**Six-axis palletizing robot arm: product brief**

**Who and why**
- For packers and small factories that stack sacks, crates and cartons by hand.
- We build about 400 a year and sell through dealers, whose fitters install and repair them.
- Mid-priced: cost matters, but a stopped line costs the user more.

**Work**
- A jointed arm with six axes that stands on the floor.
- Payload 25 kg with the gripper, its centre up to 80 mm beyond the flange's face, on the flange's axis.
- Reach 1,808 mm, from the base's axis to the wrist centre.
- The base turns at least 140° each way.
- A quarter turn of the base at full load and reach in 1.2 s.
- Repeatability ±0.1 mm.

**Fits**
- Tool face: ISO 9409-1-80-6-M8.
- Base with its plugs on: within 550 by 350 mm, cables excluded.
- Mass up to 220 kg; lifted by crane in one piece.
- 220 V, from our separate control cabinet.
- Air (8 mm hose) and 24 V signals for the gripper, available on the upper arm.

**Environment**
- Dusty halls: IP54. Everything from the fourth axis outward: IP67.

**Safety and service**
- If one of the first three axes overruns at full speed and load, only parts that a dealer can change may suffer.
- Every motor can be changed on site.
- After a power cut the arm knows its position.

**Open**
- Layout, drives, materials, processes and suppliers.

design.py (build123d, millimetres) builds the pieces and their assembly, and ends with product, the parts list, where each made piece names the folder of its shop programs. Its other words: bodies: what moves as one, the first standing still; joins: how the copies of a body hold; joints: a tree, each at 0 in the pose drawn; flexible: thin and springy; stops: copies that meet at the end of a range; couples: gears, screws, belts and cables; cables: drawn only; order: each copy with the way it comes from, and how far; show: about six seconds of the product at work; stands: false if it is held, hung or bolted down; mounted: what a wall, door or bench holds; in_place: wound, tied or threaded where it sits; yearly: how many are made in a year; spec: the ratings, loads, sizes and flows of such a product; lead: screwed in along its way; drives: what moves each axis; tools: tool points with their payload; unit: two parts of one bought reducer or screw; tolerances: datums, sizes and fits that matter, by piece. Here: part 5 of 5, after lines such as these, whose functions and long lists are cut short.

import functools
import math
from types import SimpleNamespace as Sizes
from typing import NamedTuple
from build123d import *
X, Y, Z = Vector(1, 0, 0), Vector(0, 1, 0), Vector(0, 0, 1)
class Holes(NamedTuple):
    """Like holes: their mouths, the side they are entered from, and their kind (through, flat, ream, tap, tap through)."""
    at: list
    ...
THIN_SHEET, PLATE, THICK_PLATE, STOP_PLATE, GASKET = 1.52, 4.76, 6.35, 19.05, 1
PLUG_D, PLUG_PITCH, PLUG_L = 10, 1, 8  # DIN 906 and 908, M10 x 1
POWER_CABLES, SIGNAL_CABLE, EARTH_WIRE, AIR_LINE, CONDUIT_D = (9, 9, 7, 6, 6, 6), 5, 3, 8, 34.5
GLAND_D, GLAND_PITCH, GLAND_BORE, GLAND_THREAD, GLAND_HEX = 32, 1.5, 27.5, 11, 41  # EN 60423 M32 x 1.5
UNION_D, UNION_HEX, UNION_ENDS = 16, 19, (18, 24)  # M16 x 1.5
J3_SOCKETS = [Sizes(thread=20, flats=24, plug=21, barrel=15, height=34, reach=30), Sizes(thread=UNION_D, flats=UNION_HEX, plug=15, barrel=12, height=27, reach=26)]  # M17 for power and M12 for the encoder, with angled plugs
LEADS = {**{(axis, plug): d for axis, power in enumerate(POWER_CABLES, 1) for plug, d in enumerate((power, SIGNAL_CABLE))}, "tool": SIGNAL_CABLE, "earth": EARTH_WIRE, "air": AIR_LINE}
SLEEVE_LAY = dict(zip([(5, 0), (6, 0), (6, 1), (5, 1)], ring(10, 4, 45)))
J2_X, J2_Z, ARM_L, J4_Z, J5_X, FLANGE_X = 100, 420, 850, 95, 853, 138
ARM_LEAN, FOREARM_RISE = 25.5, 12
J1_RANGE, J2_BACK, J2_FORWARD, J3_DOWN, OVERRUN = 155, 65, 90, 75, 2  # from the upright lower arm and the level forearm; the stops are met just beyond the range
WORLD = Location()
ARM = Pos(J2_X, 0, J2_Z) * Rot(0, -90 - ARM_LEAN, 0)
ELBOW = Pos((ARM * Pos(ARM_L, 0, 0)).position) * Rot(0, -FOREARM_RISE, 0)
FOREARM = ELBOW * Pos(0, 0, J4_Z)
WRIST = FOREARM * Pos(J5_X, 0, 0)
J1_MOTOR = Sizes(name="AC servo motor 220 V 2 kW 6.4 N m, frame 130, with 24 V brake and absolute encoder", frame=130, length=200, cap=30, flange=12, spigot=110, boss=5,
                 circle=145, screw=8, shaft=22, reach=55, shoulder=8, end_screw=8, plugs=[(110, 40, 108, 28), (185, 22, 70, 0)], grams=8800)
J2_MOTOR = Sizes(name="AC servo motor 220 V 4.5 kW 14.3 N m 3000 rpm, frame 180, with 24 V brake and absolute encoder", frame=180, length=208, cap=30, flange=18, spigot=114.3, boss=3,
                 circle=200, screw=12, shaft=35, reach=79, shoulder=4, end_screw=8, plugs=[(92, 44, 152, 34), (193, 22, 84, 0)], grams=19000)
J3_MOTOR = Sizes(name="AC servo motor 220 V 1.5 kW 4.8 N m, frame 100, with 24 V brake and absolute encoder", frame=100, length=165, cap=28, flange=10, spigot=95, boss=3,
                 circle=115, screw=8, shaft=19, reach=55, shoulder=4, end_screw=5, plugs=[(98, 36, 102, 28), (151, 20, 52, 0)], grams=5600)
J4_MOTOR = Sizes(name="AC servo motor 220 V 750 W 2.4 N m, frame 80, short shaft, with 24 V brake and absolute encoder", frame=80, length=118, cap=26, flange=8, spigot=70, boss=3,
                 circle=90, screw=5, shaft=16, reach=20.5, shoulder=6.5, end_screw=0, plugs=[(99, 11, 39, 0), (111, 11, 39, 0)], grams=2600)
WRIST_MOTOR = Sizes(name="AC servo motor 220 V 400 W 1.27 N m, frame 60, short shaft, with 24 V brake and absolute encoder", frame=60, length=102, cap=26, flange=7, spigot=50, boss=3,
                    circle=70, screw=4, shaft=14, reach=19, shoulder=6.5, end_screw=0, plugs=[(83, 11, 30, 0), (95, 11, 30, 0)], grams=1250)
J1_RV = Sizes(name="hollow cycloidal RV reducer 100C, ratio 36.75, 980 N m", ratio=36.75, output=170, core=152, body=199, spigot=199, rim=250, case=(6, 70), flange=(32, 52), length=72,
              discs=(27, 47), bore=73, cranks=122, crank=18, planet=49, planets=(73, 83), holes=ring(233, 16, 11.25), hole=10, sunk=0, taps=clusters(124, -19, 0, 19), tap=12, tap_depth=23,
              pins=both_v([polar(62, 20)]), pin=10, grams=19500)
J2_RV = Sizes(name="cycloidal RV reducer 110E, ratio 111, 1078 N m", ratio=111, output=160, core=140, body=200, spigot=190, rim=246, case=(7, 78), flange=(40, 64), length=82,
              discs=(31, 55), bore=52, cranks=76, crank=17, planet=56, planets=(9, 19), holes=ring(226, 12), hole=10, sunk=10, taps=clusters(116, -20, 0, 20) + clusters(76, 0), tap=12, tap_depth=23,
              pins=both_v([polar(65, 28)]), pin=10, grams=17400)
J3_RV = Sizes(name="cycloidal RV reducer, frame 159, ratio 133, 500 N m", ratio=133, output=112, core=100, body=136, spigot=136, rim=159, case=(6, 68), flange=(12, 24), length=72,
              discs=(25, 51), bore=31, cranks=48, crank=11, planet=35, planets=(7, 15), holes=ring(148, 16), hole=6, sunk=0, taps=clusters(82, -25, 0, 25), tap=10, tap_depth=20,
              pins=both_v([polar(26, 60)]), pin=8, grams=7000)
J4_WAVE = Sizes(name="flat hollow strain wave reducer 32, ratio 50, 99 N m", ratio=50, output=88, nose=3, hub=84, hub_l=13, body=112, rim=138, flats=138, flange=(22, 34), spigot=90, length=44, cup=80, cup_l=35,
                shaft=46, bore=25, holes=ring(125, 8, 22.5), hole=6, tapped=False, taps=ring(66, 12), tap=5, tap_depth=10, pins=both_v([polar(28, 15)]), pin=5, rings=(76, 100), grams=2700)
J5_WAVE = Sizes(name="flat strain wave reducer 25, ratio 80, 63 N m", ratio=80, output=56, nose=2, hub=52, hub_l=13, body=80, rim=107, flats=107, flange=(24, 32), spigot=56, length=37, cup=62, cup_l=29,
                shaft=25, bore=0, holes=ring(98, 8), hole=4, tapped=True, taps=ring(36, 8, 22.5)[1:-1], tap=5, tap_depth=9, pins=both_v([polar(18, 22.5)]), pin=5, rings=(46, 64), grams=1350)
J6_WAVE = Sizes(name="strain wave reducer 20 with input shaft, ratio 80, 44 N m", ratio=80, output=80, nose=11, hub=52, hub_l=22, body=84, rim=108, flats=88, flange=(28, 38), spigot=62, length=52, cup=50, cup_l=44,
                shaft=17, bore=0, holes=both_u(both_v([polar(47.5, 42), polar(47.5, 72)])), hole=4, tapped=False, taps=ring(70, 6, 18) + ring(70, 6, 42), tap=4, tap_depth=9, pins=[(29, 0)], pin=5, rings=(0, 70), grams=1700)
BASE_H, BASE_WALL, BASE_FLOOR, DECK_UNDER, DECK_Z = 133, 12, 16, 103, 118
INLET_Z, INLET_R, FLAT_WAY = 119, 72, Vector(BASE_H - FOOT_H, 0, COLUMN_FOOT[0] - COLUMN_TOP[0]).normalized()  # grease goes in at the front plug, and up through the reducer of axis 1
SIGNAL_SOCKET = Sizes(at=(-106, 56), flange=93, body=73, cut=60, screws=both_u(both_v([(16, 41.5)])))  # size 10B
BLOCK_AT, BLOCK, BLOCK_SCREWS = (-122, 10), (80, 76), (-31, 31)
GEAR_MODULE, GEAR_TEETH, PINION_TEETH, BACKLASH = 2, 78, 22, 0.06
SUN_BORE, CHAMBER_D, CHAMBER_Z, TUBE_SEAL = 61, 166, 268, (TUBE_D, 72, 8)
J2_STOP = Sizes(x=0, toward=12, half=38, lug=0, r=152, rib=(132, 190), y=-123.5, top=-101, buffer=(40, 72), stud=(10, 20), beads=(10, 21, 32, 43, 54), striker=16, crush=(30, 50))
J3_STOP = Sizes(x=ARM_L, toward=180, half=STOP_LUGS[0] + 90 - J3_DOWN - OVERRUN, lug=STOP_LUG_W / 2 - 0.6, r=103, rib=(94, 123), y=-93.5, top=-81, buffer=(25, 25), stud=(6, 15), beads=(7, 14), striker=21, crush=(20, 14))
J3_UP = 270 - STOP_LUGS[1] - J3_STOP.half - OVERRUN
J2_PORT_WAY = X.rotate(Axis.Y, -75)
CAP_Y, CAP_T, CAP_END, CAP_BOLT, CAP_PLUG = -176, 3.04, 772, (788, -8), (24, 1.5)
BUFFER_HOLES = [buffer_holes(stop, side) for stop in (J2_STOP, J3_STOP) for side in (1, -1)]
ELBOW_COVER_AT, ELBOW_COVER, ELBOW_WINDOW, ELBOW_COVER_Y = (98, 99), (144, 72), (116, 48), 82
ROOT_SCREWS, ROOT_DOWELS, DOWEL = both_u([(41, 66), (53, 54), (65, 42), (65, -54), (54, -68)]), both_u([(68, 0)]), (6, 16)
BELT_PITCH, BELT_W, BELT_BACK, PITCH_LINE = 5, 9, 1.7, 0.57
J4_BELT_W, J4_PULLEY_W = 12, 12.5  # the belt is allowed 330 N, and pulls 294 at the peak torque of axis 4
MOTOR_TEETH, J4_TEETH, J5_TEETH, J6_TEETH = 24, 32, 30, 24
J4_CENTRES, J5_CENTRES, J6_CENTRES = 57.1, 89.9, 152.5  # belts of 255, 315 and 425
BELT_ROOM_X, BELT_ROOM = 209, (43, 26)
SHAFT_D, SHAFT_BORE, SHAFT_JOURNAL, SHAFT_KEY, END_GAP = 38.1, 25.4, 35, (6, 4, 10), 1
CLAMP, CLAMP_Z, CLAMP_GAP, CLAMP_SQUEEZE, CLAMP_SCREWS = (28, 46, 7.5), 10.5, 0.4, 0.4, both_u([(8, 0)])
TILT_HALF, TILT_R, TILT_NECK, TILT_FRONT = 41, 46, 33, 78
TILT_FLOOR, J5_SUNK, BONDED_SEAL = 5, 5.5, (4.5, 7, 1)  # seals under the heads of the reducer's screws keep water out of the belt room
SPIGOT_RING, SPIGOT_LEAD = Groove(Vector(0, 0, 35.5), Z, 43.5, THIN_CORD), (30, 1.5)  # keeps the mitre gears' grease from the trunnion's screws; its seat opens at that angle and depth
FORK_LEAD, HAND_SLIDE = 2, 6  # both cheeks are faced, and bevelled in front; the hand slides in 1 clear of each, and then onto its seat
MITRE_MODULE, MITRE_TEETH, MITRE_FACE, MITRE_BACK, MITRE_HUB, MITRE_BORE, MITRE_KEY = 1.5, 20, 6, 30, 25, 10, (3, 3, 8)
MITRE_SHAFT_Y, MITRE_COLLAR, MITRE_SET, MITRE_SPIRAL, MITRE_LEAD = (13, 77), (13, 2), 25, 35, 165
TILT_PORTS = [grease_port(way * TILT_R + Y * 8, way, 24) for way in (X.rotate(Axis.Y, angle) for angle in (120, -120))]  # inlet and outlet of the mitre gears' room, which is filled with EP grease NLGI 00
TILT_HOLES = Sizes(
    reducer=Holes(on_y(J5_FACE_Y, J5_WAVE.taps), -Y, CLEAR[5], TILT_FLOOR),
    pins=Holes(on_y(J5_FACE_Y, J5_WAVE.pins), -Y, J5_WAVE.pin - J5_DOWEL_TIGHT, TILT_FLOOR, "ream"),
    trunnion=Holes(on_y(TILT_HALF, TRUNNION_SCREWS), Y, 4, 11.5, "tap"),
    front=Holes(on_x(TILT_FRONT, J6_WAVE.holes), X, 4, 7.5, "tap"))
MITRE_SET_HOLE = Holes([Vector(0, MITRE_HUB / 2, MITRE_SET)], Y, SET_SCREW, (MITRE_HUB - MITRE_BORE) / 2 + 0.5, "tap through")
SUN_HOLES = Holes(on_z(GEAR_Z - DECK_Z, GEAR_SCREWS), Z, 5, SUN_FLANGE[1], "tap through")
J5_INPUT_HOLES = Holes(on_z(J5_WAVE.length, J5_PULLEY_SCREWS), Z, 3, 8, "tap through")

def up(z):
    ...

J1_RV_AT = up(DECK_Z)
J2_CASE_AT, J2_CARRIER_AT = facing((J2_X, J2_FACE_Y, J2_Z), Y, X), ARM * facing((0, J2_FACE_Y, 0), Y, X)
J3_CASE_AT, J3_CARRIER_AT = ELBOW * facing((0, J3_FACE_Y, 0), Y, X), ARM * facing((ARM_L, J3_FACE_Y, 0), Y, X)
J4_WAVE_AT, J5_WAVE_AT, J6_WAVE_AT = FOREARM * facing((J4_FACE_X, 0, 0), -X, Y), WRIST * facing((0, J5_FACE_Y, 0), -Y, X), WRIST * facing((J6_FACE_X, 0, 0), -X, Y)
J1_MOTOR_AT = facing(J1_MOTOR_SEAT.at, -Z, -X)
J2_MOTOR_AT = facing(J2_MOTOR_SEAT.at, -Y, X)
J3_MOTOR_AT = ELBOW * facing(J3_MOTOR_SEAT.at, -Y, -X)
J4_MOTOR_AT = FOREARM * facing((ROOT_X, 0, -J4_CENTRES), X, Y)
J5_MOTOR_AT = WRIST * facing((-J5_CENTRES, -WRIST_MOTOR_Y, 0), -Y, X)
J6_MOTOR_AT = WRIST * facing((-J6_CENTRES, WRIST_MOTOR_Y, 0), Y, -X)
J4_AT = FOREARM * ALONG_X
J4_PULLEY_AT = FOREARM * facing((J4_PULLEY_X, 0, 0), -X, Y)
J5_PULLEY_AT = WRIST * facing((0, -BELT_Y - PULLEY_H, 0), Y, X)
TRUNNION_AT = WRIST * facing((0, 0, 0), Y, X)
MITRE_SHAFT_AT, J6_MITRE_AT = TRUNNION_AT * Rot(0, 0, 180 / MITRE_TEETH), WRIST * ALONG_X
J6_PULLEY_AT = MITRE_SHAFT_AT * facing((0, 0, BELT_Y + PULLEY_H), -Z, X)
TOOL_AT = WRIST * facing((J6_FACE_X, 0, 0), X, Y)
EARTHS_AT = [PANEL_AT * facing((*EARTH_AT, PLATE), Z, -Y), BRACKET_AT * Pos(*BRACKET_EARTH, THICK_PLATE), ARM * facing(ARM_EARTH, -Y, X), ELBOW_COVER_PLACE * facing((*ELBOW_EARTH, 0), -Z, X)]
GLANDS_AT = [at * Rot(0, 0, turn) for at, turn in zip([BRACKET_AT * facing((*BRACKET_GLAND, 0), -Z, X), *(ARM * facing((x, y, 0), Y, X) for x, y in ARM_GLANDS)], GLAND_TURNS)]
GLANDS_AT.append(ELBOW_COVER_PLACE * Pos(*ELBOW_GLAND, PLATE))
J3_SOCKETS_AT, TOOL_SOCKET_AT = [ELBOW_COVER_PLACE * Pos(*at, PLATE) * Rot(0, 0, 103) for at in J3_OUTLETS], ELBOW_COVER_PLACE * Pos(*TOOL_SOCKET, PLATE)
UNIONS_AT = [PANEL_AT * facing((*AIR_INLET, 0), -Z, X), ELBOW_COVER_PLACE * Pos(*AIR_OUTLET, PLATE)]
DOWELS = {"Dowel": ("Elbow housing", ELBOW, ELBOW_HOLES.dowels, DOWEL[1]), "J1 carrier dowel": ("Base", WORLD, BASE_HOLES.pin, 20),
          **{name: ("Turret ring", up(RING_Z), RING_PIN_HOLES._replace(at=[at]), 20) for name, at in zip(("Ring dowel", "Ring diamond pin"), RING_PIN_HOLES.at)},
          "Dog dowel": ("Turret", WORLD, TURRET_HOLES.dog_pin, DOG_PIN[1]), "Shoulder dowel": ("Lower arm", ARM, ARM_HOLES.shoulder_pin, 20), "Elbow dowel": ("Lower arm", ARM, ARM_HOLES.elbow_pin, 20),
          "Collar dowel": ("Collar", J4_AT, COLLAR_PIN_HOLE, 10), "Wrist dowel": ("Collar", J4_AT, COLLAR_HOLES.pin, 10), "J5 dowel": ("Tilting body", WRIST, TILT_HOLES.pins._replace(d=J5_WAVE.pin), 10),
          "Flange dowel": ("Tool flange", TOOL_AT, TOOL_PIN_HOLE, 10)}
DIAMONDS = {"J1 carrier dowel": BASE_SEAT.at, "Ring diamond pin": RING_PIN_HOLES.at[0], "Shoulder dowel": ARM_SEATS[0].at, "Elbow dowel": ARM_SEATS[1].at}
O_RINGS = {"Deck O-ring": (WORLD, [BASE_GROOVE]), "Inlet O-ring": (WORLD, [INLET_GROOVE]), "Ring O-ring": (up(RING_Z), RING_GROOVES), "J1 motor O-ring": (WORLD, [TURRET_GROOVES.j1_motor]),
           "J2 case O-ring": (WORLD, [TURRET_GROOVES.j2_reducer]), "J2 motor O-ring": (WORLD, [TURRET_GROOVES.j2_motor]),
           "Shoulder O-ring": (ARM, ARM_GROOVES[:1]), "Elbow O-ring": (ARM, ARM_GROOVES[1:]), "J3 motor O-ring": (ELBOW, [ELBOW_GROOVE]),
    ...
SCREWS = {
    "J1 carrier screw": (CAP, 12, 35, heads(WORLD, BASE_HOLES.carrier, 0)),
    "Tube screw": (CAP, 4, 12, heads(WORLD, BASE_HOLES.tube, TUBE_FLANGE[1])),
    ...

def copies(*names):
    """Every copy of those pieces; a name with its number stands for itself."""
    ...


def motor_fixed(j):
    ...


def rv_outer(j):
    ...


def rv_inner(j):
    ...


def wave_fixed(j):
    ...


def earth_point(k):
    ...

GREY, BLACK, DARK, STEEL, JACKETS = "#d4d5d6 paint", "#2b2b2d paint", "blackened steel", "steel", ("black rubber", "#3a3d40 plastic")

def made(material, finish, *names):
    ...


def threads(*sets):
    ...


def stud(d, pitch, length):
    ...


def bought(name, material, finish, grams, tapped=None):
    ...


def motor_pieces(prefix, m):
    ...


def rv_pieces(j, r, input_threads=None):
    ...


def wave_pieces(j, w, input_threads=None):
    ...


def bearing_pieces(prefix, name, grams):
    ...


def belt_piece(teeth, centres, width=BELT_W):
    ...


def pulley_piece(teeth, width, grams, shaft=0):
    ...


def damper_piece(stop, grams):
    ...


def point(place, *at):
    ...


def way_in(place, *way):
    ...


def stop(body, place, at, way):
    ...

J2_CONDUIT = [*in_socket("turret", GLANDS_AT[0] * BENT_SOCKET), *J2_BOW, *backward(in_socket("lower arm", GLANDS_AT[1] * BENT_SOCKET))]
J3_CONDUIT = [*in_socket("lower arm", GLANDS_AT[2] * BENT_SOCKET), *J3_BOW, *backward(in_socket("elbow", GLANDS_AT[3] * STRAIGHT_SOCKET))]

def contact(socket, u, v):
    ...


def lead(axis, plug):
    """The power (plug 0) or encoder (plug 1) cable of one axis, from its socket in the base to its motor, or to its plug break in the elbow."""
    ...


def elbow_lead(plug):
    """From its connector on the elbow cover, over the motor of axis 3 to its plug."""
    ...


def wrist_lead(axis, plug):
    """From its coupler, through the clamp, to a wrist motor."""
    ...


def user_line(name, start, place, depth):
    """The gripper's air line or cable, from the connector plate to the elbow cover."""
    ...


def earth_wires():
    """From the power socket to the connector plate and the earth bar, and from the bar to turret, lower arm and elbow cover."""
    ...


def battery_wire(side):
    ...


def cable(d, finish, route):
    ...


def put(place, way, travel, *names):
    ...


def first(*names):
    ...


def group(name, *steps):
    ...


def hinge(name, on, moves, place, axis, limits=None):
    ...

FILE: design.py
def through_window(name):
    """To the lead clamp, through the opening under the elbow cover."""
    return {"put": copies(name), "path": [list(Y * 60), list(way_in(ELBOW, *Z) * (ELBOW_COVER_AT[1] - J4_Z - CLAMP_Z)), list(Y * 60)]}


def earth_steps(k):
    return [put(EARTHS_AT[k - 1], Z, 30, copy) for copy in earth_point(k)]


def gland_group(k, copy):
    return group(f"gland {k}", first(copy), put(GLANDS_AT[k - 1], -Z, 20, f"Gland insert-{k}"))


def wave_group(j, place):
    return group(f"{j} reducer", first(*wave_fixed(j), f"{j} flexspline", f"{j} wave generator"), put(place, Z, 50, f"{j} case O-ring"), put(place, -Z, 10, f"{j} output O-ring"))


def wrist_motor_steps(j, n, place):
    return [group(f"{j} drive", first(*motor_fixed(j), f"Wrist motor rotor-{n}"), put(place, Z, 40, f"Wrist motor plate-{n}"), put(place, -Z, 110, f"{j} motor screw"),
                  put(place, Z, 30, f"Wrist motor pulley-{n}"), put(place, Y, 20, f"Pulley set screw-{n + 1}")),
            put(place, Z, 140, f"@{j} drive"), put(place, Z, 30, f"{j} plate screw"), {"put": copies(f"{j} belt"), "in_place": "wound"}]


J3_ZERO = ARM_LEAN - FOREARM_RISE  # the forearm hangs this far below square to the lower arm
RANGES = {"J1": [-J1_RANGE, J1_RANGE], "J2": [ARM_LEAN - J2_BACK, ARM_LEAN + J2_FORWARD], "J3": [-J3_UP - J3_ZERO, J3_DOWN - J3_ZERO]}
HARD_STOPS = {"J1": [("Stop dog-1", "Stop buffer-2"), ("Stop dog-1", "Stop buffer-1")], "J2": [("Shoulder buffer-1", "Rear stop-1"), ("Shoulder buffer-2", "Front stop-1")],
              "J3": [("Elbow buffer-2", "Elbow housing-1"), ("Elbow buffer-1", "Elbow housing-1")]}

product = {
    "name": "Six-axis palletizing robot arm, 25 kg, 1808 mm",
    "yearly": 400,
    "pieces": {
        **made("ductile iron", BLACK, "Base"),
        **made("aluminium A356", GREY, "Turret", "Lower arm", "Elbow housing", "Forearm", "Wrist housing"),
        **made("aluminium 6061-T6", GREY, "Tilting body", "Near cover", "Far cover"),
        **made("aluminium 5052-H32", "#8b8c8e paint", "Elbow cap"),
        **made("aluminium 6061-T6", BLACK, "Collar", "Zero block"),
        **made("aluminium 6061-T6", "aluminium", "Cable sleeve"),
        **made("acetal (POM)", "#e9e9e4 plastic", "Tube liner", "Sleeve bush", "Lead clamp"),
        **made("aluminium 5052-H32", GREY, "Elbow cover"),
        **made("case-hardening steel 16MnCr5", STEEL, "Centre gear", "Pinion"),
        **made("steel C45", DARK, "Tool flange", "Cable tube", "Drive shaft", "Trunnion", "Mitre shaft", "End washer", "Stop bush"),
        **made("mild steel S235", BLACK, "Turret ring", "Battery hatch", "Base cover"),
        **made("structural steel S355", BLACK, "Stop dog", "Rear stop", "Front stop"),
        **made("steel C45", "zinc steel", "Shoulder plate", "Elbow plate"),
        **made("mild steel S235", DARK, "Connector plate"),  # black zinc, which bonds sockets and base to the earth screw
        **made("mild steel S235", "zinc steel", "Harness bracket", "Harness block", "Clamp bracket", "J4 motor plate", "Wrist motor plate"),
        **made("rubber NBR", "black rubber", "Base gasket", "Connector gasket", "Hatch gasket", "Elbow gasket"),
        **made("rubber NBR", "#c9cacb plastic", "Near gasket", "Far gasket"),
        **made("FR4", "green plastic", "Battery board"),
        **motor_pieces("J1", J1_MOTOR), **motor_pieces("J2", J2_MOTOR), **motor_pieces("J3", J3_MOTOR), **motor_pieces("J4", J4_MOTOR), **motor_pieces("Wrist", WRIST_MOTOR),
        **rv_pieces("J1", J1_RV, threads(SUN_HOLES)), **rv_pieces("J2", J2_RV), **rv_pieces("J3", J3_RV),
        "J1 input bearing": bought(J1_RV.name, "bearing steel 100Cr6", STEEL, 130),
        **wave_pieces("J4", J4_WAVE), **wave_pieces("J5", J5_WAVE, threads(J5_INPUT_HOLES)), **wave_pieces("J6", J6_WAVE),
        **bearing_pieces("Thin bearing", "ball bearing 6814-2RS 70x90x10", 135), **bearing_pieces("Shaft bearing", "ball bearing 6007-2RS 35x62x14", 155),
        **bearing_pieces("Mitre bearing", "ball bearing 6900-2RS C3 10x22x6", 10),  # C3 clearance, as both rings are pressed in steel
        **bearing_pieces("Sleeve bearing", "ball bearing 6704-2RS 20x27x4", 6),
        "J4 motor pulley": pulley_piece(MOTOR_TEETH, J4_BELT_W, 30, J4_MOTOR.shaft), "J4 pulley": pulley_piece(J4_TEETH, J4_BELT_W, 35, SHAFT_JOURNAL),
        "Wrist motor pulley": pulley_piece(MOTOR_TEETH, BELT_W, 28, WRIST_MOTOR.shaft), "J5 pulley": pulley_piece(J5_TEETH, BELT_W, 55), "J6 pulley": pulley_piece(J6_TEETH, BELT_W, 31, MITRE_BORE),
        "J4 belt": belt_piece(J4_TEETH, J4_CENTRES, J4_BELT_W), "J5 belt": belt_piece(J5_TEETH, J5_CENTRES), "J6 belt": belt_piece(J6_TEETH, J6_CENTRES),
        **{name: bought(f"hardened and lapped spiral mitre gear, {hand} hand, module 1.5, 20 teeth, bore 10 with keyway", "case-hardening steel 16MnCr5", STEEL, 55, threads(MITRE_SET_HOLE))
           for name, hand in (("Mitre gear", "right"), ("Left mitre gear", "left"))},
        "Wave spring": {**bought("wave spring washer for bearings of 90 mm", "spring steel", STEEL, 6), "flexible": True},
        "Tube seal": bought("rotary shaft seal 58x72x8", "rubber FKM", "black rubber", 15),
        "Trunnion seal": bought("rotary shaft seal 70x80x4", "rubber FKM", "black rubber", 6),
        "Mitre seal": bought("rotary shaft seal 10x18x4", "rubber FKM", "black rubber", 1.5),
        "Spigot O-ring": {"bought": f"ORING {SPIGOT_RING.bore}x{SPIGOT_RING.cord}", "material": "rubber NBR"},
        "Stop buffer": bought("polyurethane buffer bush 38x25x33", "TPU", "black plastic", 26), "Elbow buffer": damper_piece(J3_STOP, 21),
        "Shoulder buffer": damper_piece(J2_STOP, 145),
        "Stop pin": bought("hardened pull-out dowel pin DIN 7979 25m6x60", "bearing steel 100Cr6", DARK, 225),
        "Grommet": bought("split multi-cable grommet 62x12.7", "rubber NBR", "black rubber", 45),
        "Gland insert": bought("split multi-cable gland insert M32, 11 holes", "rubber NBR", "black rubber", 6),
        "Sleeve grommet": bought("split multi-cable grommet 18x8, 4 holes", "rubber NBR", "black rubber", 2),
        "Bonded seal": bought("bonded seal for M4, 4.5x7x1", "stainless steel 304", STEEL, 0.2),
        "Port plug": bought("taper pipe plug DIN 906 M10x1", "free-cutting steel 11SMnPb30", "zinc steel", 3.5, stud(PLUG_D, PLUG_PITCH, PLUG_L)),
        "Shaft key": bought("low parallel key DIN 6885-3 A 6x4x10", "steel C45", STEEL, 1.6),
        "Mitre key": bought("parallel key DIN 6885 A 3x3x8", "steel C45", STEEL, 0.5),
        "Shim": bought("shim ring DIN 988 10x16x1", "spring steel", STEEL, 1),
        "Retainer washer": bought("large washer ISO 7093 for M4", "mild steel S235", "zinc steel", 0.8),
        "Earth lock washer": bought("serrated lock washer DIN 6798 A 4.3", "spring steel", "zinc steel", 0.2),
        "Earth lug": bought("angled crimp ring terminal M4 for 2.5 mm2", "copper", "zinc steel", 1),
        "Grease plug": bought("screw plug DIN 908 M10x1", "free-cutting steel 11SMnPb30", "zinc steel", 7, stud(PLUG_D, PLUG_PITCH, PLUG_L)),
        "Plug ring": bought("sealing ring DIN 7603 A 10x13.5x1", "copper", "zinc steel", 0.6), "Cap plug ring": bought("sealing ring DIN 7603 A 24x29x2", "copper", "zinc steel", 3.5),
        "Cap plug": bought("screw plug DIN 908 M24x1.5", "free-cutting steel 11SMnPb30", DARK, 62, stud(*CAP_PLUG, 14)),
        "Cable gland": bought("90 degree conduit gland NW29 with swivel thread M32x1.5", "PA6", "black plastic", 75, stud(GLAND_D, GLAND_PITCH, GLAND_THREAD)),
        "Straight gland": bought("straight conduit gland NW29, M32x1.5", "PA6", "black plastic", 35, stud(GLAND_D, GLAND_PITCH, GLAND_THREAD)),
        "J3 power connector": bought("M17 panel receptacle with clip-in insert and its angled plug, 6 poles, 630 V 20 A, M20x1.5", "brass", "zinc steel", 95, stud(J3_SOCKETS[0].thread, GLAND_PITCH, PLATE + 2)),
        "J3 encoder connector": bought("M12 panel receptacle with clip-in insert and its angled plug, 8 poles, keyed unlike the tool socket, M16x1.5", "brass", "zinc steel", 45, stud(UNION_D, GLAND_PITCH, PLATE + 2)),
        "Air union": bought("push-in bulkhead union for 8 mm tube, M16x1.5, with blanking plug", "brass", "zinc steel", 38, stud(UNION_D, GLAND_PITCH, PLATE + 2)),
        "Tool socket": bought("M12 panel socket with clip-in insert, 8 poles, A-coded, 30 V 2 A, M16x1.5, with cap", "brass", "zinc steel", 25, stud(UNION_D, GLAND_PITCH, PLATE + 2)),
        "Lead coupler": bought("latching in-line plug and receptacle, pitch 3 mm, 6 poles, 600 V 8.5 A, each lead keyed differently", "PA6", "black plastic", 3),
        "Earth bar": bought("brass earth bar, 10 ways", "brass", "brass", 32),

        "Gland nut": bought("gland lock nut M32x1.5", "PA6", "black plastic", 4, threads(Holes([Vector(0, 0, 5)], Z, GLAND_D, 5, "tap through", GLAND_PITCH))),
        "Power socket": bought("heavy-duty connector 24B, bulkhead housing with gasket, levers and pin modules 4 x 70 A, 6 x 40 A and 20 x 16 A, 400 V", "aluminium A380", "#c4c6c8 paint", 480),
        "Power hood": bought("heavy-duty connector 24B, hood with socket modules 4 x 70 A, 6 x 40 A and 20 x 16 A", "aluminium A380", "#c4c6c8 paint", 500),
        "Signal socket": bought("heavy-duty connector 10B, bulkhead housing with gasket, levers and 42 signal contacts", "aluminium A380", "#c4c6c8 paint", 240),
        "Connector hood": bought("heavy-duty connector 10B, hood with 42 signal contacts", "aluminium A380", "#c4c6c8 paint", 260),
        "Standoff": {"bought": "STANDOFF M3x8"},
        **{name: {"bought": f"ISO2338 {holes.d}x{length}"} for name, (_, _, holes, length) in DOWELS.items()},
        **{name: bought(f"hardened diamond locating pin, shank {holes.d}p6x{holes.depth}, relieved head {holes.d}g6x{length - holes.depth}", "bearing steel 100Cr6", STEEL, 0.005 * holes.d ** 2 * length)
           for name, (_, _, holes, length) in DOWELS.items() if name in DIAMONDS},
        "Dog dowel": bought("hardened dowel pin ISO 8734 16m6x36", "bearing steel 100Cr6", STEEL, 56),
        **{name: {"bought": f"ORING {grooves[0].bore}x{grooves[0].cord}", "material": "rubber NBR"} for name, (_, grooves) in O_RINGS.items()},
        **{name: {"bought": f"{standard} M{d}x{length}", "finish": "zinc steel" if name in ("Cap bolt", "Wrist screw", "Socket screw", "Blanking screw") else DARK} for name, (standard, d, length, _) in SCREWS.items()},
    },
    "bodies": {
        "base": copies("Base"),
        "turret": copies("Turret", "Turret ring", *rv_outer("J1"), "Ring screw", "Ring O-ring", "Thin bearing outer ring-1", "Tube seal", "Stop dog", "Dog screw", "Harness bracket", "Bracket screw", "Cable gland-1", "Gland nut-1",
                         *motor_fixed("J1"), "J1 motor screw", "J1 motor O-ring", *rv_outer("J2"), "J2 case screw", "J2 case O-ring", *motor_fixed("J2"), "J2 motor screw", "J2 motor O-ring",
                         "Grommet-2", "Gland insert-1", "Port plug-1", "Port plug-2", *earth_point(2), "Ring dowel", "Ring diamond pin", "Dog dowel", "Wave spring", "Rear stop", "Front stop", "Stop bush", "Rear stop screw", "Front stop screw", "Blanking screw"),
        "J1 input": copies("J1 input gear", "Centre gear", "Gear screw", "Thin bearing inner ring-1"),
        "J1 rotor": copies("J1 motor rotor", "Pinion", "End washer", "Pinion screw"),
        "J2 rotor": copies("J2 motor rotor", "J2 input gear", "J2 input screw"),
        "lower arm": copies("Lower arm", *rv_inner("J2"), *rv_inner("J3"), "Shoulder screw", "Elbow screw", "Shoulder O-ring", "Elbow O-ring", "Grease plug-2", "Elbow cap", "Cap plug", "Cap bolt", "Cable gland-2", "Cable gland-3",
                            "Gland insert-2", "Gland insert-3", *earth_point(3), "Shoulder plate", "Elbow plate", "Shoulder dowel", "Elbow dowel", "Shoulder buffer", "Elbow buffer",
                            "Shoulder screw O-ring", "Elbow screw O-ring", "Plug ring-2", "Cap plug ring"),
        "elbow": copies("Elbow housing", *rv_outer("J3"), "J3 case screw", *motor_fixed("J3"), "J3 motor screw", "J3 motor O-ring", "Elbow gasket", "Elbow cover", "Elbow cover screw", "Straight gland", "Gland nut-2",
                        "Dowel", "Forearm", "Root screw", "Zero block", "Zero block screw", "J4 motor plate", "J4 plate screw", *motor_fixed("J4"), "J4 motor screw", "J4 belt",
                        "Shaft bearing outer ring", "Retainer washer", "Retainer screw", *wave_fixed("J4"), "J4 case screw", "J3 case O-ring", "J4 case O-ring", "Port plug-3",
                        "Gland insert-4", "J3 power connector", "J3 encoder connector", "Air union-2", "Tool socket", "Lead coupler", *earth_point(4),
                        "Clamp bracket", "Clamp bracket screw", "Lead clamp", "Clamp screw"),
        "J3 rotor": copies("J3 motor rotor", "J3 input gear", "J3 input screw"),
        "J4 input": copies("Drive shaft", "Shaft key", "Sleeve bearing outer ring", "Shaft bearing inner ring", "J4 pulley", "J4 set screw", "J4 wave generator"),
        "J4 rotor": copies("J4 motor rotor", "J4 motor pulley", "Pulley set screw-1"),
        "wrist": copies("Wrist housing", "J4 flexspline", "Collar", "Collar screw", "Cable sleeve", "Wrist screw", "Near gasket", "Near cover", "Near cover screw", "Far gasket", "Far cover", "Far cover screw",
                        "Wrist motor plate-1", "Wrist motor plate-2", *motor_fixed("J5"), *motor_fixed("J6"), "J5 motor screw", "J6 motor screw", "J5 plate screw", "J6 plate screw", "J5 belt", "J6 belt",
                        *wave_fixed("J5"), "J5 case screw", "Thin bearing outer ring-2", "Trunnion seal", "J4 output O-ring", "Collar O-ring", "J5 case O-ring",
                        "Bonded seal", "Sleeve bearing inner ring", "Sleeve grommet", "Sleeve bush", "Collar dowel", "Wrist dowel"),
        "J5 input": copies("J5 wave generator", "J5 pulley", "J5 pulley screw"),
        "J5 rotor": copies("Wrist motor rotor-1", "Wrist motor pulley-1", "Pulley set screw-2"),
        "hand": copies("Tilting body", "J5 flexspline", "J5 output screw", "Trunnion", "Trunnion screw", "Thin bearing inner ring-2", "Mitre bearing outer ring", *wave_fixed("J6"), "J6 case screw",
                       "J5 output O-ring", "Trunnion O-ring", "Spigot O-ring", "Mitre seal", "J6 case O-ring", "J5 dowel", "Port plug-4", "Port plug-5"),
        "J6 input": copies("J6 wave generator", "Left mitre gear", "Mitre set screw-2"),
        "J6 cross shaft": copies("Mitre shaft", "Mitre gear-1", "Mitre set screw-1", "Mitre key-1", "Mitre key-2", "Mitre bearing inner ring", "Shim", "J6 pulley", "Pulley set screw-4"),
        "J6 rotor": copies("Wrist motor rotor-2", "Wrist motor pulley-2", "Pulley set screw-3"),
        "flange": copies("Tool flange", "J6 flexspline", "Flange screw", "Flange dowel"),
    },
    "joins": [
        *[[copy, "Battery hatch-1", "press"] for copy in copies("Standoff")],
        ["Power hood-1", "Power socket-1", "clamp"], ["Connector hood-1", "Signal socket-1", "clamp"],  # the sockets' levers latch the hoods, and are drawn shut and fixed
        *[join for pin, buffer in zip(copies("Stop pin"), copies("Stop buffer")) for join in ([pin, "Base-1", "press"], [buffer, pin, "press"])],
        *[[copy, f"{end} stop-1", "press"] for copy, end in zip(copies("Stop bush"), 4 * ["Rear"] + 4 * ["Front"])],
        ["Tube liner-1", "Cable tube-1", "press"], ["Sleeve bush-1", "Cable sleeve-1", "press"],
        ["Grommet-1", "Harness block-1", "press"], ["Grommet-2", "Turret-1", "press"], ["Sleeve grommet-1", "Cable sleeve-1", "press"],
        *[[f"Gland insert-{k}", gland, "press"] for k, gland in enumerate(["Cable gland-1", "Cable gland-2", "Cable gland-3", "Straight gland-1"], 1)],
        ["Thin bearing inner ring-1", "J1 input gear-1", "press"], ["Tube seal-1", "Turret-1", "press"],
        *[[copy, f"{host}-1", "press"] for name, (host, *_) in DOWELS.items() for copy in copies(name)],
        ["Shaft bearing inner ring-1", "Drive shaft-1", "press"], ["Cable sleeve-1", "Collar-1", "glue"],
        ["Sleeve bearing outer ring-1", "Drive shaft-1", "press"], ["Sleeve bearing inner ring-1", "Cable sleeve-1", "press"],
        ["Thin bearing inner ring-2", "Trunnion-1", "press"], ["Thin bearing outer ring-2", "Wrist housing-1", "press"], ["Trunnion seal-1", "Wrist housing-1", "press"], ["Mitre seal-1", "Trunnion-1", "press"],
        *[[copy, "Trunnion-1", "press"] for copy in copies("Mitre bearing outer ring")], *[[copy, "Mitre shaft-1", "press"] for copy in copies("Mitre bearing inner ring")],
    ],
    "joints": [
        hinge("J1", "base", "turret", J1_RV_AT, Z, RANGES["J1"]),
        hinge("J2", "turret", "lower arm", J2_CASE_AT, Z, RANGES["J2"]),
        hinge("J3", "lower arm", "elbow", J3_CASE_AT, Z, RANGES["J3"]),
        hinge("J4", "elbow", "wrist", J4_WAVE_AT, -Z, [-180, 180]),
        hinge("J5", "wrist", "hand", WRIST, Y, [-115, 115]),
        hinge("J6", "hand", "flange", TOOL_AT, Z, [-360, 360]),
        hinge("J1 input", "turret", "J1 input", up(CHAMBER_Z), Z),
        hinge("J1 rotor", "turret", "J1 rotor", J1_MOTOR_AT, -Z),
        hinge("J2 rotor", "turret", "J2 rotor", J2_MOTOR_AT, -Z),
        hinge("J3 rotor", "elbow", "J3 rotor", J3_MOTOR_AT, -Z),
        hinge("J4 input", "elbow", "J4 input", J4_AT * up(BELT_ROOM_X), Z),
        hinge("J4 rotor", "elbow", "J4 rotor", J4_MOTOR_AT, Z),
        hinge("J5 input", "wrist", "J5 input", J5_PULLEY_AT, Z),
        hinge("J5 rotor", "wrist", "J5 rotor", J5_MOTOR_AT, -Z),
        hinge("J6 input", "hand", "J6 input", J6_WAVE_AT, -Z),
        hinge("J6 cross shaft", "hand", "J6 cross shaft", TRUNNION_AT * up(TILT_HALF), Z),
        hinge("J6 rotor", "wrist", "J6 rotor", J6_MOTOR_AT, Z),
    ],
    "stops": [{"joint": joint, "at": end + side * OVERRUN, "between": list(pair)} for joint, pairs in HARD_STOPS.items() for end, side, pair in zip(RANGES[joint], (-1, 1), pairs)],
    "couples": [
        {"follows": "J1 input", "drive": "J1", "ratio": -J1_RV.ratio, "between": ["J1 input gear-1", "J1 crankshaft-1"], "unit": True},
        {"follows": "J1 rotor", "drive": "J1 input", "ratio": -GEAR_TEETH / PINION_TEETH, "between": ["Pinion-1", "Centre gear-1"]},
        {"follows": "J2 rotor", "drive": "J2", "ratio": J2_RV.ratio, "between": ["J2 input gear-1", "J2 crankshaft-1"], "unit": True},
        {"follows": "J3 rotor", "drive": "J3", "ratio": -J3_RV.ratio, "between": ["J3 input gear-1", "J3 crankshaft-1"], "unit": True},
        {"follows": "J4 input", "drive": "J4", "ratio": -J4_WAVE.ratio, "between": ["J4 wave generator-1", "J4 flexspline-1"], "unit": True},
        {"follows": "J4 rotor", "drive": "J4 input", "between": ["J4 motor pulley-1", "J4 pulley-1"], "belt": "J4 belt-1"},
        {"follows": "J5 input", "drive": "J5", "ratio": -J5_WAVE.ratio, "between": ["J5 wave generator-1", "J5 flexspline-1"], "unit": True},
        {"follows": "J5 rotor", "drive": "J5 input", "between": ["Wrist motor pulley-1", "J5 pulley-1"], "belt": "J5 belt-1"},
        {"follows": "J6 input", "drive": "J6", "ratio": -J6_WAVE.ratio, "between": ["J6 wave generator-1", "J6 flexspline-1"], "unit": True},
        {"follows": "J6 cross shaft", "drive": "J6 input", "ratio": -1, "between": ["Mitre gear-1", "Left mitre gear-1"]},
        {"follows": "J6 rotor", "drive": "J6 cross shaft", "between": ["Wrist motor pulley-2", "J6 pulley-1"], "belt": "J6 belt-1"},  # axis 5 turns this belt too, which the controller offsets
    ],
    # Rated and peak torques are the lesser of motor x ratio x efficiency and the reducer's own rating.
    # At full speed the motors of axes 1 and 2 run at 3000 rpm, that of axis 3 at 3150, that of axis 4 at 3330 and those of the wrist at 5000.
    # The bearings of axis 1 bear a tilt of 2450 N m in starts and stops, and 4900 in an emergency stop; the controller's ramps keep axis 2 to 2250 N m, and its peak is for the emergency stop. Axis 1 is held to 1300 N m, for the lower arm's sake.
    "drives": [
        {"joint": "J1", "by": ["J1 motor stator-1", "J1 motor rotor-1"], "rated": 660, "peak": 1980, "speed": 138, "brake": True},
        {"joint": "J2", "by": ["J2 motor stator-1", "J2 motor rotor-1"], "rated": 1078, "peak": 2695, "speed": 163, "brake": True},
        {"joint": "J3", "by": ["J3 motor stator-1", "J3 motor rotor-1"], "rated": 500, "peak": 1250, "speed": 142, "brake": True},
        {"joint": "J4", "by": ["J4 motor stator-1", "J4 motor rotor-1"], "rated": 99, "peak": 281, "speed": 300, "brake": True},
        {"joint": "J5", "by": ["Wrist motor stator-1", "Wrist motor rotor-1"], "rated": 63, "peak": 137, "speed": 300, "brake": True},
        {"joint": "J6", "by": ["Wrist motor stator-2", "Wrist motor rotor-2"], "rated": 44, "peak": 96, "speed": 375, "brake": True, "with": "J5"},
    ],
    "tools": [{"on": "Tool flange-1", "at": list(point(WRIST, FLANGE_X, 0, 0)), "payload_kg": 25}],
    # Rails. All come from the control cabinet, which holds the six drives, the brake supply and the two-channel stop circuit that cuts the drives and drops the brakes.
    #   Motor phases, 220 V, power socket: J1 11 A (33 A peak), J2 17 A (45 A), J3 8 A (25 A), J4 4.5 A (14 A), J5 and J6 2.8 A (8.5 A); ETFE cores of 4 x 2.5, 2.5, 1.5, 0.75, 0.5 and 0.5 mm2.
    #     Each phase has one contact: of 70 A for J2, of 40 A for J1 and J3, and of 16 A for J4 to J6. Each drive's current limit and the cabinet's breaker guard motor and cable.
    #   Earth: the socket's two frame terminals feed the connector plate and the earth bar. The bar takes the fourth core of each power cable, which bonds its motor and through its screws the wrist,
    #     and the wire that runs on from lug to lug: turret, lower arm, elbow cover.
    #   Brakes, 24 V 4 A in all, power socket: one pair in each power cable, each switched on a 16 A contact by the brake output of that axis' drive, with a common return on two.
    #   Encoders, 5 V 0.15 A each and an RS-485 pair, signal socket: one encoder cable from each drive's feedback input.
    #   Turn counters, 3.6 V 0.4 mA in all: from the battery board to the signal socket, and on by a third pair in each encoder cable.
    #   Gripper: 24 V 2 A with three inputs and three outputs from the signal socket to the tool socket, and air at 6 bar from union to union. Its own hose and lead go on from the elbow cover.
    # The two connectors differ in size, so neither hood fits the other's socket.
    "cables": [
        *[cable(LEADS[axis, plug], finish, lead(axis, plug)) for plug, finish in enumerate(JACKETS) for axis in range(1, 7)],
        *[cable(LEADS[3, plug], finish, elbow_lead(plug)) for plug, finish in enumerate(JACKETS)],
        *[cable(LEADS[axis, plug], JACKETS[plug], wrist_lead(axis, plug)) for axis, plug in SLEEVE_LAY],
        cable(SIGNAL_CABLE, JACKETS[1], user_line("tool", [contact(SIGNAL_SOCKET, 0, -24)], TOOL_SOCKET_AT, 0)),
        cable(AIR_LINE, "blue plastic", user_line("air", [stop("base", UNIONS_AT[0], (0, 0, z - UNION_ENDS[0]), -Z) for z in (15, 0)], UNIONS_AT[1], 15)),
        cable(1.6, "red plastic", battery_wire(-1)), cable(1.6, "black plastic", battery_wire(1)),
        *[cable(EARTH_WIRE, "green plastic", route) for route in earth_wires()],
        *[cable(CONDUIT_D, "black plastic", route) for route in (J2_CONDUIT, J3_CONDUIT)],  # corrugated PA12 conduit NW29, drawn smooth
    ],
    # The belts of axes 5 and 6 are changed under their covers; for that of axis 4 the elbow cover is drawn out on its loop, the six plugs under it are pulled, and the forearm is lifted off its dowels.
    "order": [
        first("Base"),
        group("harness block", first("Harness block"), put(WORLD, X, 20, "Grommet-1")),
        {"put": ["@harness block"], "path": [[-BLOCK_AT[0], 0, 0], [0, 0, -DECK_UNDER]]}, put(WORLD, -Z, 30, "Block screw"),
        put(WORLD, Z, 70, "Stop pin"), put(WORLD, Z, 45, "Stop buffer"), put(WORLD, FLAT_WAY, 30, "Plug ring-1"), put(WORLD, FLAT_WAY, 30, "Grease plug-1"), put(WORLD, Z, 40, "J1 carrier dowel", "Deck O-ring", "Inlet O-ring"),
        group("axis 1", first(*rv_outer("J1"), *rv_inner("J1"), "J1 input gear", "J1 input bearing"), put(WORLD, Z, 40, "Centre gear"), put(WORLD, Z, 40, "Gear screw"),
              put(WORLD, Z, 20, "Thin bearing inner ring-1", "Thin bearing outer ring-1"), put(WORLD, Z, 20, "Wave spring"), put(WORLD, Z, 130, "Ring O-ring-1"),
              group("ring", first("Turret ring"), put(WORLD, Z, 30, "Ring dowel", "Ring diamond pin", "Ring O-ring-2")), put(WORLD, Z, 130, "@ring"),
              group("turret", first("Turret"), put(WORLD, -Z, 100, "Tube seal"), put(WORLD, X, 120, "Dog dowel")), put(WORLD, Z, 100, "@turret"), put(WORLD, -Z, 120, "Ring screw")),
        put(WORLD, Z, 80, "@axis 1"), put(WORLD, -Z, 160, "J1 carrier screw"), put(WORLD, -Z, 120, "Tube O-ring"), put(WORLD, -Z, 310, "Cable tube"), put(WORLD, -Z, 120, "Tube screw"),
        put(WORLD, Z, 480, "Tube liner"), put(WORLD, Z, 260, "Grommet-2"), put(WORLD, Y, 50, "Port plug-1"), put(WORLD, J2_PORT_WAY, 30, "Port plug-2"),
        group("J1 drive", first(*motor_fixed("J1"), "J1 motor rotor"), put(WORLD, -Z, 70, "Pinion"), put(WORLD, -Z, 20, "End washer"), put(WORLD, -Z, 50, "Pinion screw")),
        put(WORLD, Z, 260, "J1 motor O-ring"), put(WORLD, Z, 340, "@J1 drive"), put(WORLD, Z, 260, "J1 motor screw"),
        put(WORLD, X, 110, "Stop dog"), put(WORLD, X, 110, "Dog screw"),
        put(WORLD, -Y, 80, "J2 case O-ring"), put(WORLD, -Y, 130, *rv_outer("J2"), *rv_inner("J2"), "J2 input gear"), put(WORLD, -Y, 80, "J2 case screw"),
        group("rear stop", first("Rear stop"), put(WORLD, Y, 20, *copies("Stop bush")[:4])), put(WORLD, -Y, 60, "@rear stop"), put(WORLD, -Y, 90, "Rear stop screw"),
        group("front stop", first("Front stop"), put(WORLD, Y, 20, *copies("Stop bush")[4:])), put(WORLD, -Y, 60, "@front stop"), put(WORLD, -Y, 90, "Front stop screw"), put(WORLD, Y, 20, "Blanking screw"),
        put(WORLD, Y, 200, "J2 motor O-ring"), put(WORLD, Y, 280, *motor_fixed("J2"), "J2 motor rotor"), put(WORLD, Y, 230, "J2 motor screw"), put(WORLD, -Y, 70, "J2 input screw"),
        group("bracket", first("Harness bracket"), gland_group(1, "Cable gland-1"), put(WORLD, Y, 20, "@gland 1"), put(WORLD, -Y, 20, "Gland nut-1"), *earth_steps(2)),
        put(WORLD, Y, 120, "@bracket"), put(WORLD, Y, 110, "Bracket screw"),
        group("lower arm", first("Lower arm"), *(step for k in (2, 3) for step in (gland_group(k, f"Cable gland-{k}"), put(WORLD, Y, 40, f"@gland {k}"))), put(WORLD, -Y, 70, "Plug ring-2"), put(WORLD, -Y, 70, "Grease plug-2"),
              *(put(ARM, holes.way, 30, copy) for holes, copy in zip(BUFFER_HOLES, copies("Shoulder buffer", "Elbow buffer"))),
              put(WORLD, Y, 40, "Shoulder dowel", "Elbow dowel", "Shoulder O-ring", "Elbow O-ring", "Shoulder screw O-ring", "Elbow screw O-ring"), *earth_steps(3)),
        put(WORLD, -Y, 80, "@lower arm"), put(WORLD, -Y, 60, "Shoulder plate"), put(WORLD, -Y, 110, "Shoulder screw"),
        group("elbow", first("Elbow housing"), put(ELBOW, -X, 20, "Port plug-3"), group("J3 reducer", first(*rv_outer("J3"), *rv_inner("J3"), "J3 input gear"), put(WORLD, Y, 80, "J3 case O-ring")),
              put(WORLD, -Y, 90, "@J3 reducer"), put(WORLD, -Y, 50, "J3 case screw"), put(WORLD, Y, 130, "J3 motor O-ring"),
              put(WORLD, Y, 190, *motor_fixed("J3"), "J3 motor rotor"), put(WORLD, Y, 200, "J3 motor screw"), put(WORLD, -Y, 60, "J3 input screw"), put(ELBOW, X, 20, "Dowel")),
        put(WORLD, Y, 60, "@elbow"), put(WORLD, -Y, 50, "Elbow plate"), put(WORLD, -Y, 90, "Elbow screw"), put(WORLD, -Y, 40, "Elbow cap"),
        put(WORLD, -Y, 40, "Cap plug ring"), put(WORLD, -Y, 50, "Cap plug", "Cap bolt"),
        group("forearm", first("Forearm"), wave_group("J4", J4_WAVE_AT), put(FOREARM, X, 50, "@J4 reducer"), put(FOREARM, X, 60, "J4 case screw"),
              group("drive shaft", first("Drive shaft"), put(FOREARM, -X, 45, "Shaft bearing inner ring", "Shaft bearing outer ring"), put(FOREARM, Y, 30, "Shaft key"),
                    put(FOREARM, -X, 30, "J4 pulley"), put(J4_PULLEY_AT, Y, 20, "J4 set screw")),
              put(FOREARM, -X, 420, "@drive shaft"), put(FOREARM, -X, 40, "Retainer washer"), put(FOREARM, -X, 45, "Retainer screw"),
              group("collar", first("Collar"), put(FOREARM, -X, 40, "Collar dowel"), put(FOREARM, -X, 60, "Cable sleeve"), put(FOREARM, X, 25, "Wrist dowel", "Collar O-ring", "Sleeve grommet")),
              put(FOREARM, X, 480, "@collar"), put(FOREARM, X, 40, "Collar screw"), put(FOREARM, -X, 20, "Sleeve bearing inner ring", "Sleeve bearing outer ring"), put(FOREARM, -X, 20, "Sleeve bush"),
              group("J4 drive", first(*motor_fixed("J4"), "J4 motor rotor"), put(FOREARM, X, 30, "J4 motor plate"), put(FOREARM, -X, 130, "J4 motor screw"), put(FOREARM, X, 30, "J4 motor pulley"),
                    put(J4_MOTOR_AT, Y, 30, "Pulley set screw-1")),
              put(FOREARM, -X, 40, "@J4 drive"), put(FOREARM, -X, 140, "J4 plate screw"), {"put": copies("J4 belt"), "in_place": "wound"},
              put(FOREARM, -X, 20, "Clamp bracket"), put(FOREARM, -X, 30, "Clamp bracket screw"), put(WORLD, -Y, 30, "Zero block"), put(WORLD, -Y, 30, "Zero block screw")),
        put(FOREARM, X, 140, "@forearm"),  # on flange sealant
        *[{"put": [f"Root screw-{k}" for k, (_, z) in enumerate(ROOT_SCREWS, 1) if z * side > 0], "path": [list(way_in(FOREARM, *X) * 55), list(way_in(FOREARM, *Z) * 170 * side)]} for side in (1, -1)],
        group("wrist", first("Wrist housing"), put(WORLD, Y, 30, "Trunnion seal"),
              group("hand", first("Tilting body"), put(WORLD, -Y, 30, "J5 dowel"), wave_group("J5", J5_WAVE_AT), put(WORLD, -Y, 30, "@J5 reducer"), put(WORLD, Y, 90, "J5 output screw"),
                    *(put(WRIST, port[0].way, 20, f"Port plug-{k}") for k, port in enumerate(TILT_PORTS, 4))),
              {"put": ["@hand"], "path": [list(Y * HAND_SLIDE), list(way_in(WRIST, *X) * 130)]}, put(WORLD, -Y, 20, "Bonded seal"), put(WORLD, -Y, 30, "J5 case screw"), put(WORLD, Y, 35, "Trunnion O-ring"),
              group("mitre shaft", first("Mitre shaft"), put(MITRE_SHAFT_AT, X, 15, "Mitre key-1"), put(WORLD, -Y, 25, "Mitre gear-1"), put(MITRE_SHAFT_AT, Y, 20, "Mitre set screw-1")),
              # The shaft is pressed into the first bearing against a tube on its inner ring; the seal goes over the keyseat on a fitting sleeve, and the second bearing in under a punch that covers both rings.
              group("cross shaft", first("Trunnion"), put(WORLD, -Y, 15, "Spigot O-ring"), put(WORLD, -Y, 20, "Mitre bearing inner ring-1", "Mitre bearing outer ring-1"), put(WORLD, -Y, 55, "@mitre shaft"),
                    put(WORLD, Y, 35, "Mitre seal"), put(WORLD, Y, 30, "Mitre bearing inner ring-2", "Mitre bearing outer ring-2"),
                    put(WORLD, Y, 20, "Shim"), put(MITRE_SHAFT_AT, X, 40, "Mitre key-2"), put(WORLD, Y, 20, "J6 pulley"), put(J6_PULLEY_AT, Y, 40, "Pulley set screw-4")),
              put(WORLD, Y, 70, "@cross shaft"), put(WORLD, Y, 55, "Trunnion screw"), put(WORLD, Y, 35, "Thin bearing inner ring-2", "Thin bearing outer ring-2"),
              group("axis 6", first(*wave_fixed("J6"), "J6 flexspline", "J6 wave generator"), put(WRIST, -X, 80, "J6 case O-ring"), put(WRIST, -X, 25, "Left mitre gear"), put(J6_MITRE_AT, Y, 60, "Mitre set screw-2")),
              {**put(WRIST, X, 80, "@axis 6"), "lead": -MITRE_LEAD, "at": list(WRIST.position)}, put(WRIST, X, 55, "J6 case screw"),  # the spiral teeth screw into mesh
              group("flange", first("Tool flange"), put(WRIST, -X, 15, "Flange dowel")), put(WRIST, X, 20, "@flange"), put(WRIST, X, 30, "Flange screw"),
              put(WORLD, -Y, 30, "J5 pulley"), put(WORLD, -Y, 35, "J5 pulley screw")),
        put(WRIST, X, 20, "@wrist"), put(WRIST, X, 110, "Wrist screw"), *wrist_motor_steps("J5", 1, J5_MOTOR_AT), *wrist_motor_steps("J6", 2, J6_MOTOR_AT),
        put(WORLD, -Y, 30, "Near gasket"), put(WORLD, -Y, 30, "Near cover"), put(WORLD, -Y, 35, "Near cover screw"),
        put(WORLD, Y, 30, "Far gasket"), put(WORLD, Y, 30, "Far cover"), put(WORLD, Y, 35, "Far cover screw"),
        *(through_window(name) for name in ("Lead clamp-1", "Lead coupler", "Lead clamp-2")), put(WORLD, Y, 110, "Clamp screw"),
        group("elbow cover", first("Elbow cover"), gland_group(4, "Straight gland"), put(WORLD, Y, 20, "@gland 4"), put(WORLD, -Y, 20, "Gland nut-2"), *earth_steps(4),
              put(WORLD, Y, 30, "Air union-2", "Tool socket"), put(WORLD, Y, 30, "J3 encoder connector"), put(WORLD, Y, 30, "J3 power connector")),
        put(WORLD, Y, 80, "Elbow gasket"), put(WORLD, Y, 90, "@elbow cover"), put(WORLD, Y, 90, "Elbow cover screw"),
        group("connector plate", first("Connector plate"), *earth_steps(1), put(WORLD, X, 20, "Earth bar"), put(WORLD, X, 20, "Earth bar screw"),
              put(WORLD, -X, 30, "Power socket", "Signal socket", "Air union-1"), put(WORLD, -X, 55, "Socket screw")),
        put(WORLD, -X, 20, "Connector gasket"), put(WORLD, -X, 30, "@connector plate"), put(WORLD, -X, 70, "Plate screw"),
        group("battery", first("Battery hatch"), put(WORLD, -X, 15, "Standoff"), put(WORLD, X, 15, "Hatch gasket"), put(WORLD, X, 15, "Battery board"), put(WORLD, X, 15, "Board screw")),
        put(WORLD, -X, 70, "@battery"), put(WORLD, -X, 60, "Hatch screw"), put(WORLD, -X, 30, "Power hood", "Connector hood"),
        put(WORLD, -Z, 20, "Base gasket"), put(WORLD, -Z, 20, "Base cover"), put(WORLD, -Z, 25, "Base cover screw"),
    ],
    "show": [
        {"move": {"J1": -50, "J2": 60, "J3": -20, "J4": 0, "J5": 62, "J6": 0}, "seconds": 1.3},
        {"move": {"J1": -50, "J2": 78, "J3": -20, "J4": 0, "J5": 44, "J6": 0}, "seconds": 0.6},
        {"move": {"J1": -50, "J2": 45, "J3": -25, "J4": 0, "J5": 82, "J6": 0}, "seconds": 0.7},
        {"move": {"J1": 110, "J2": 45, "J3": -25, "J4": 0, "J5": 82, "J6": 180}, "seconds": 1.5},
        {"move": {"J1": 110, "J2": 72, "J3": -32, "J4": 0, "J5": 62, "J6": 180}, "seconds": 0.6},
        {"move": {"J1": 40, "J2": 20, "J3": -30, "J4": 120, "J5": -50, "J6": 60}, "seconds": 1.1},
        {"move": {"J1": 0, "J2": 0, "J3": 0, "J4": 0, "J5": 0, "J6": 0}, "seconds": 0.9},
    ],
    # The two dowel holes of axis 5 are reamed in the set-up that bores the reducer's seat.
    "tolerances": {"Tilting body": {"general": "ISO 2768-mK",
                                    "features": [{"at": list(at + Y * TILT_FLOOR / 2), "size": "H7", "position": 0.02} for at in TILT_HOLES.pins.at]}},
    "stands": False,
    "mounted": ["Base-1"],
    # IP54 is the body's figure; axes 4 to 6, from the grommet in the sleeve onward, are sealed to IP67.
    "spec": {"grams": 191000, "volts": 220, "ip": 54, "mates": [["Tool flange-1", "PCD 80"]],
             "loads": [{"on": "Tool flange-1", "newtons": 245, "way": [0, 0, -1], "at": list(point(WRIST, FLANGE_X, 0, 0))}]},
}
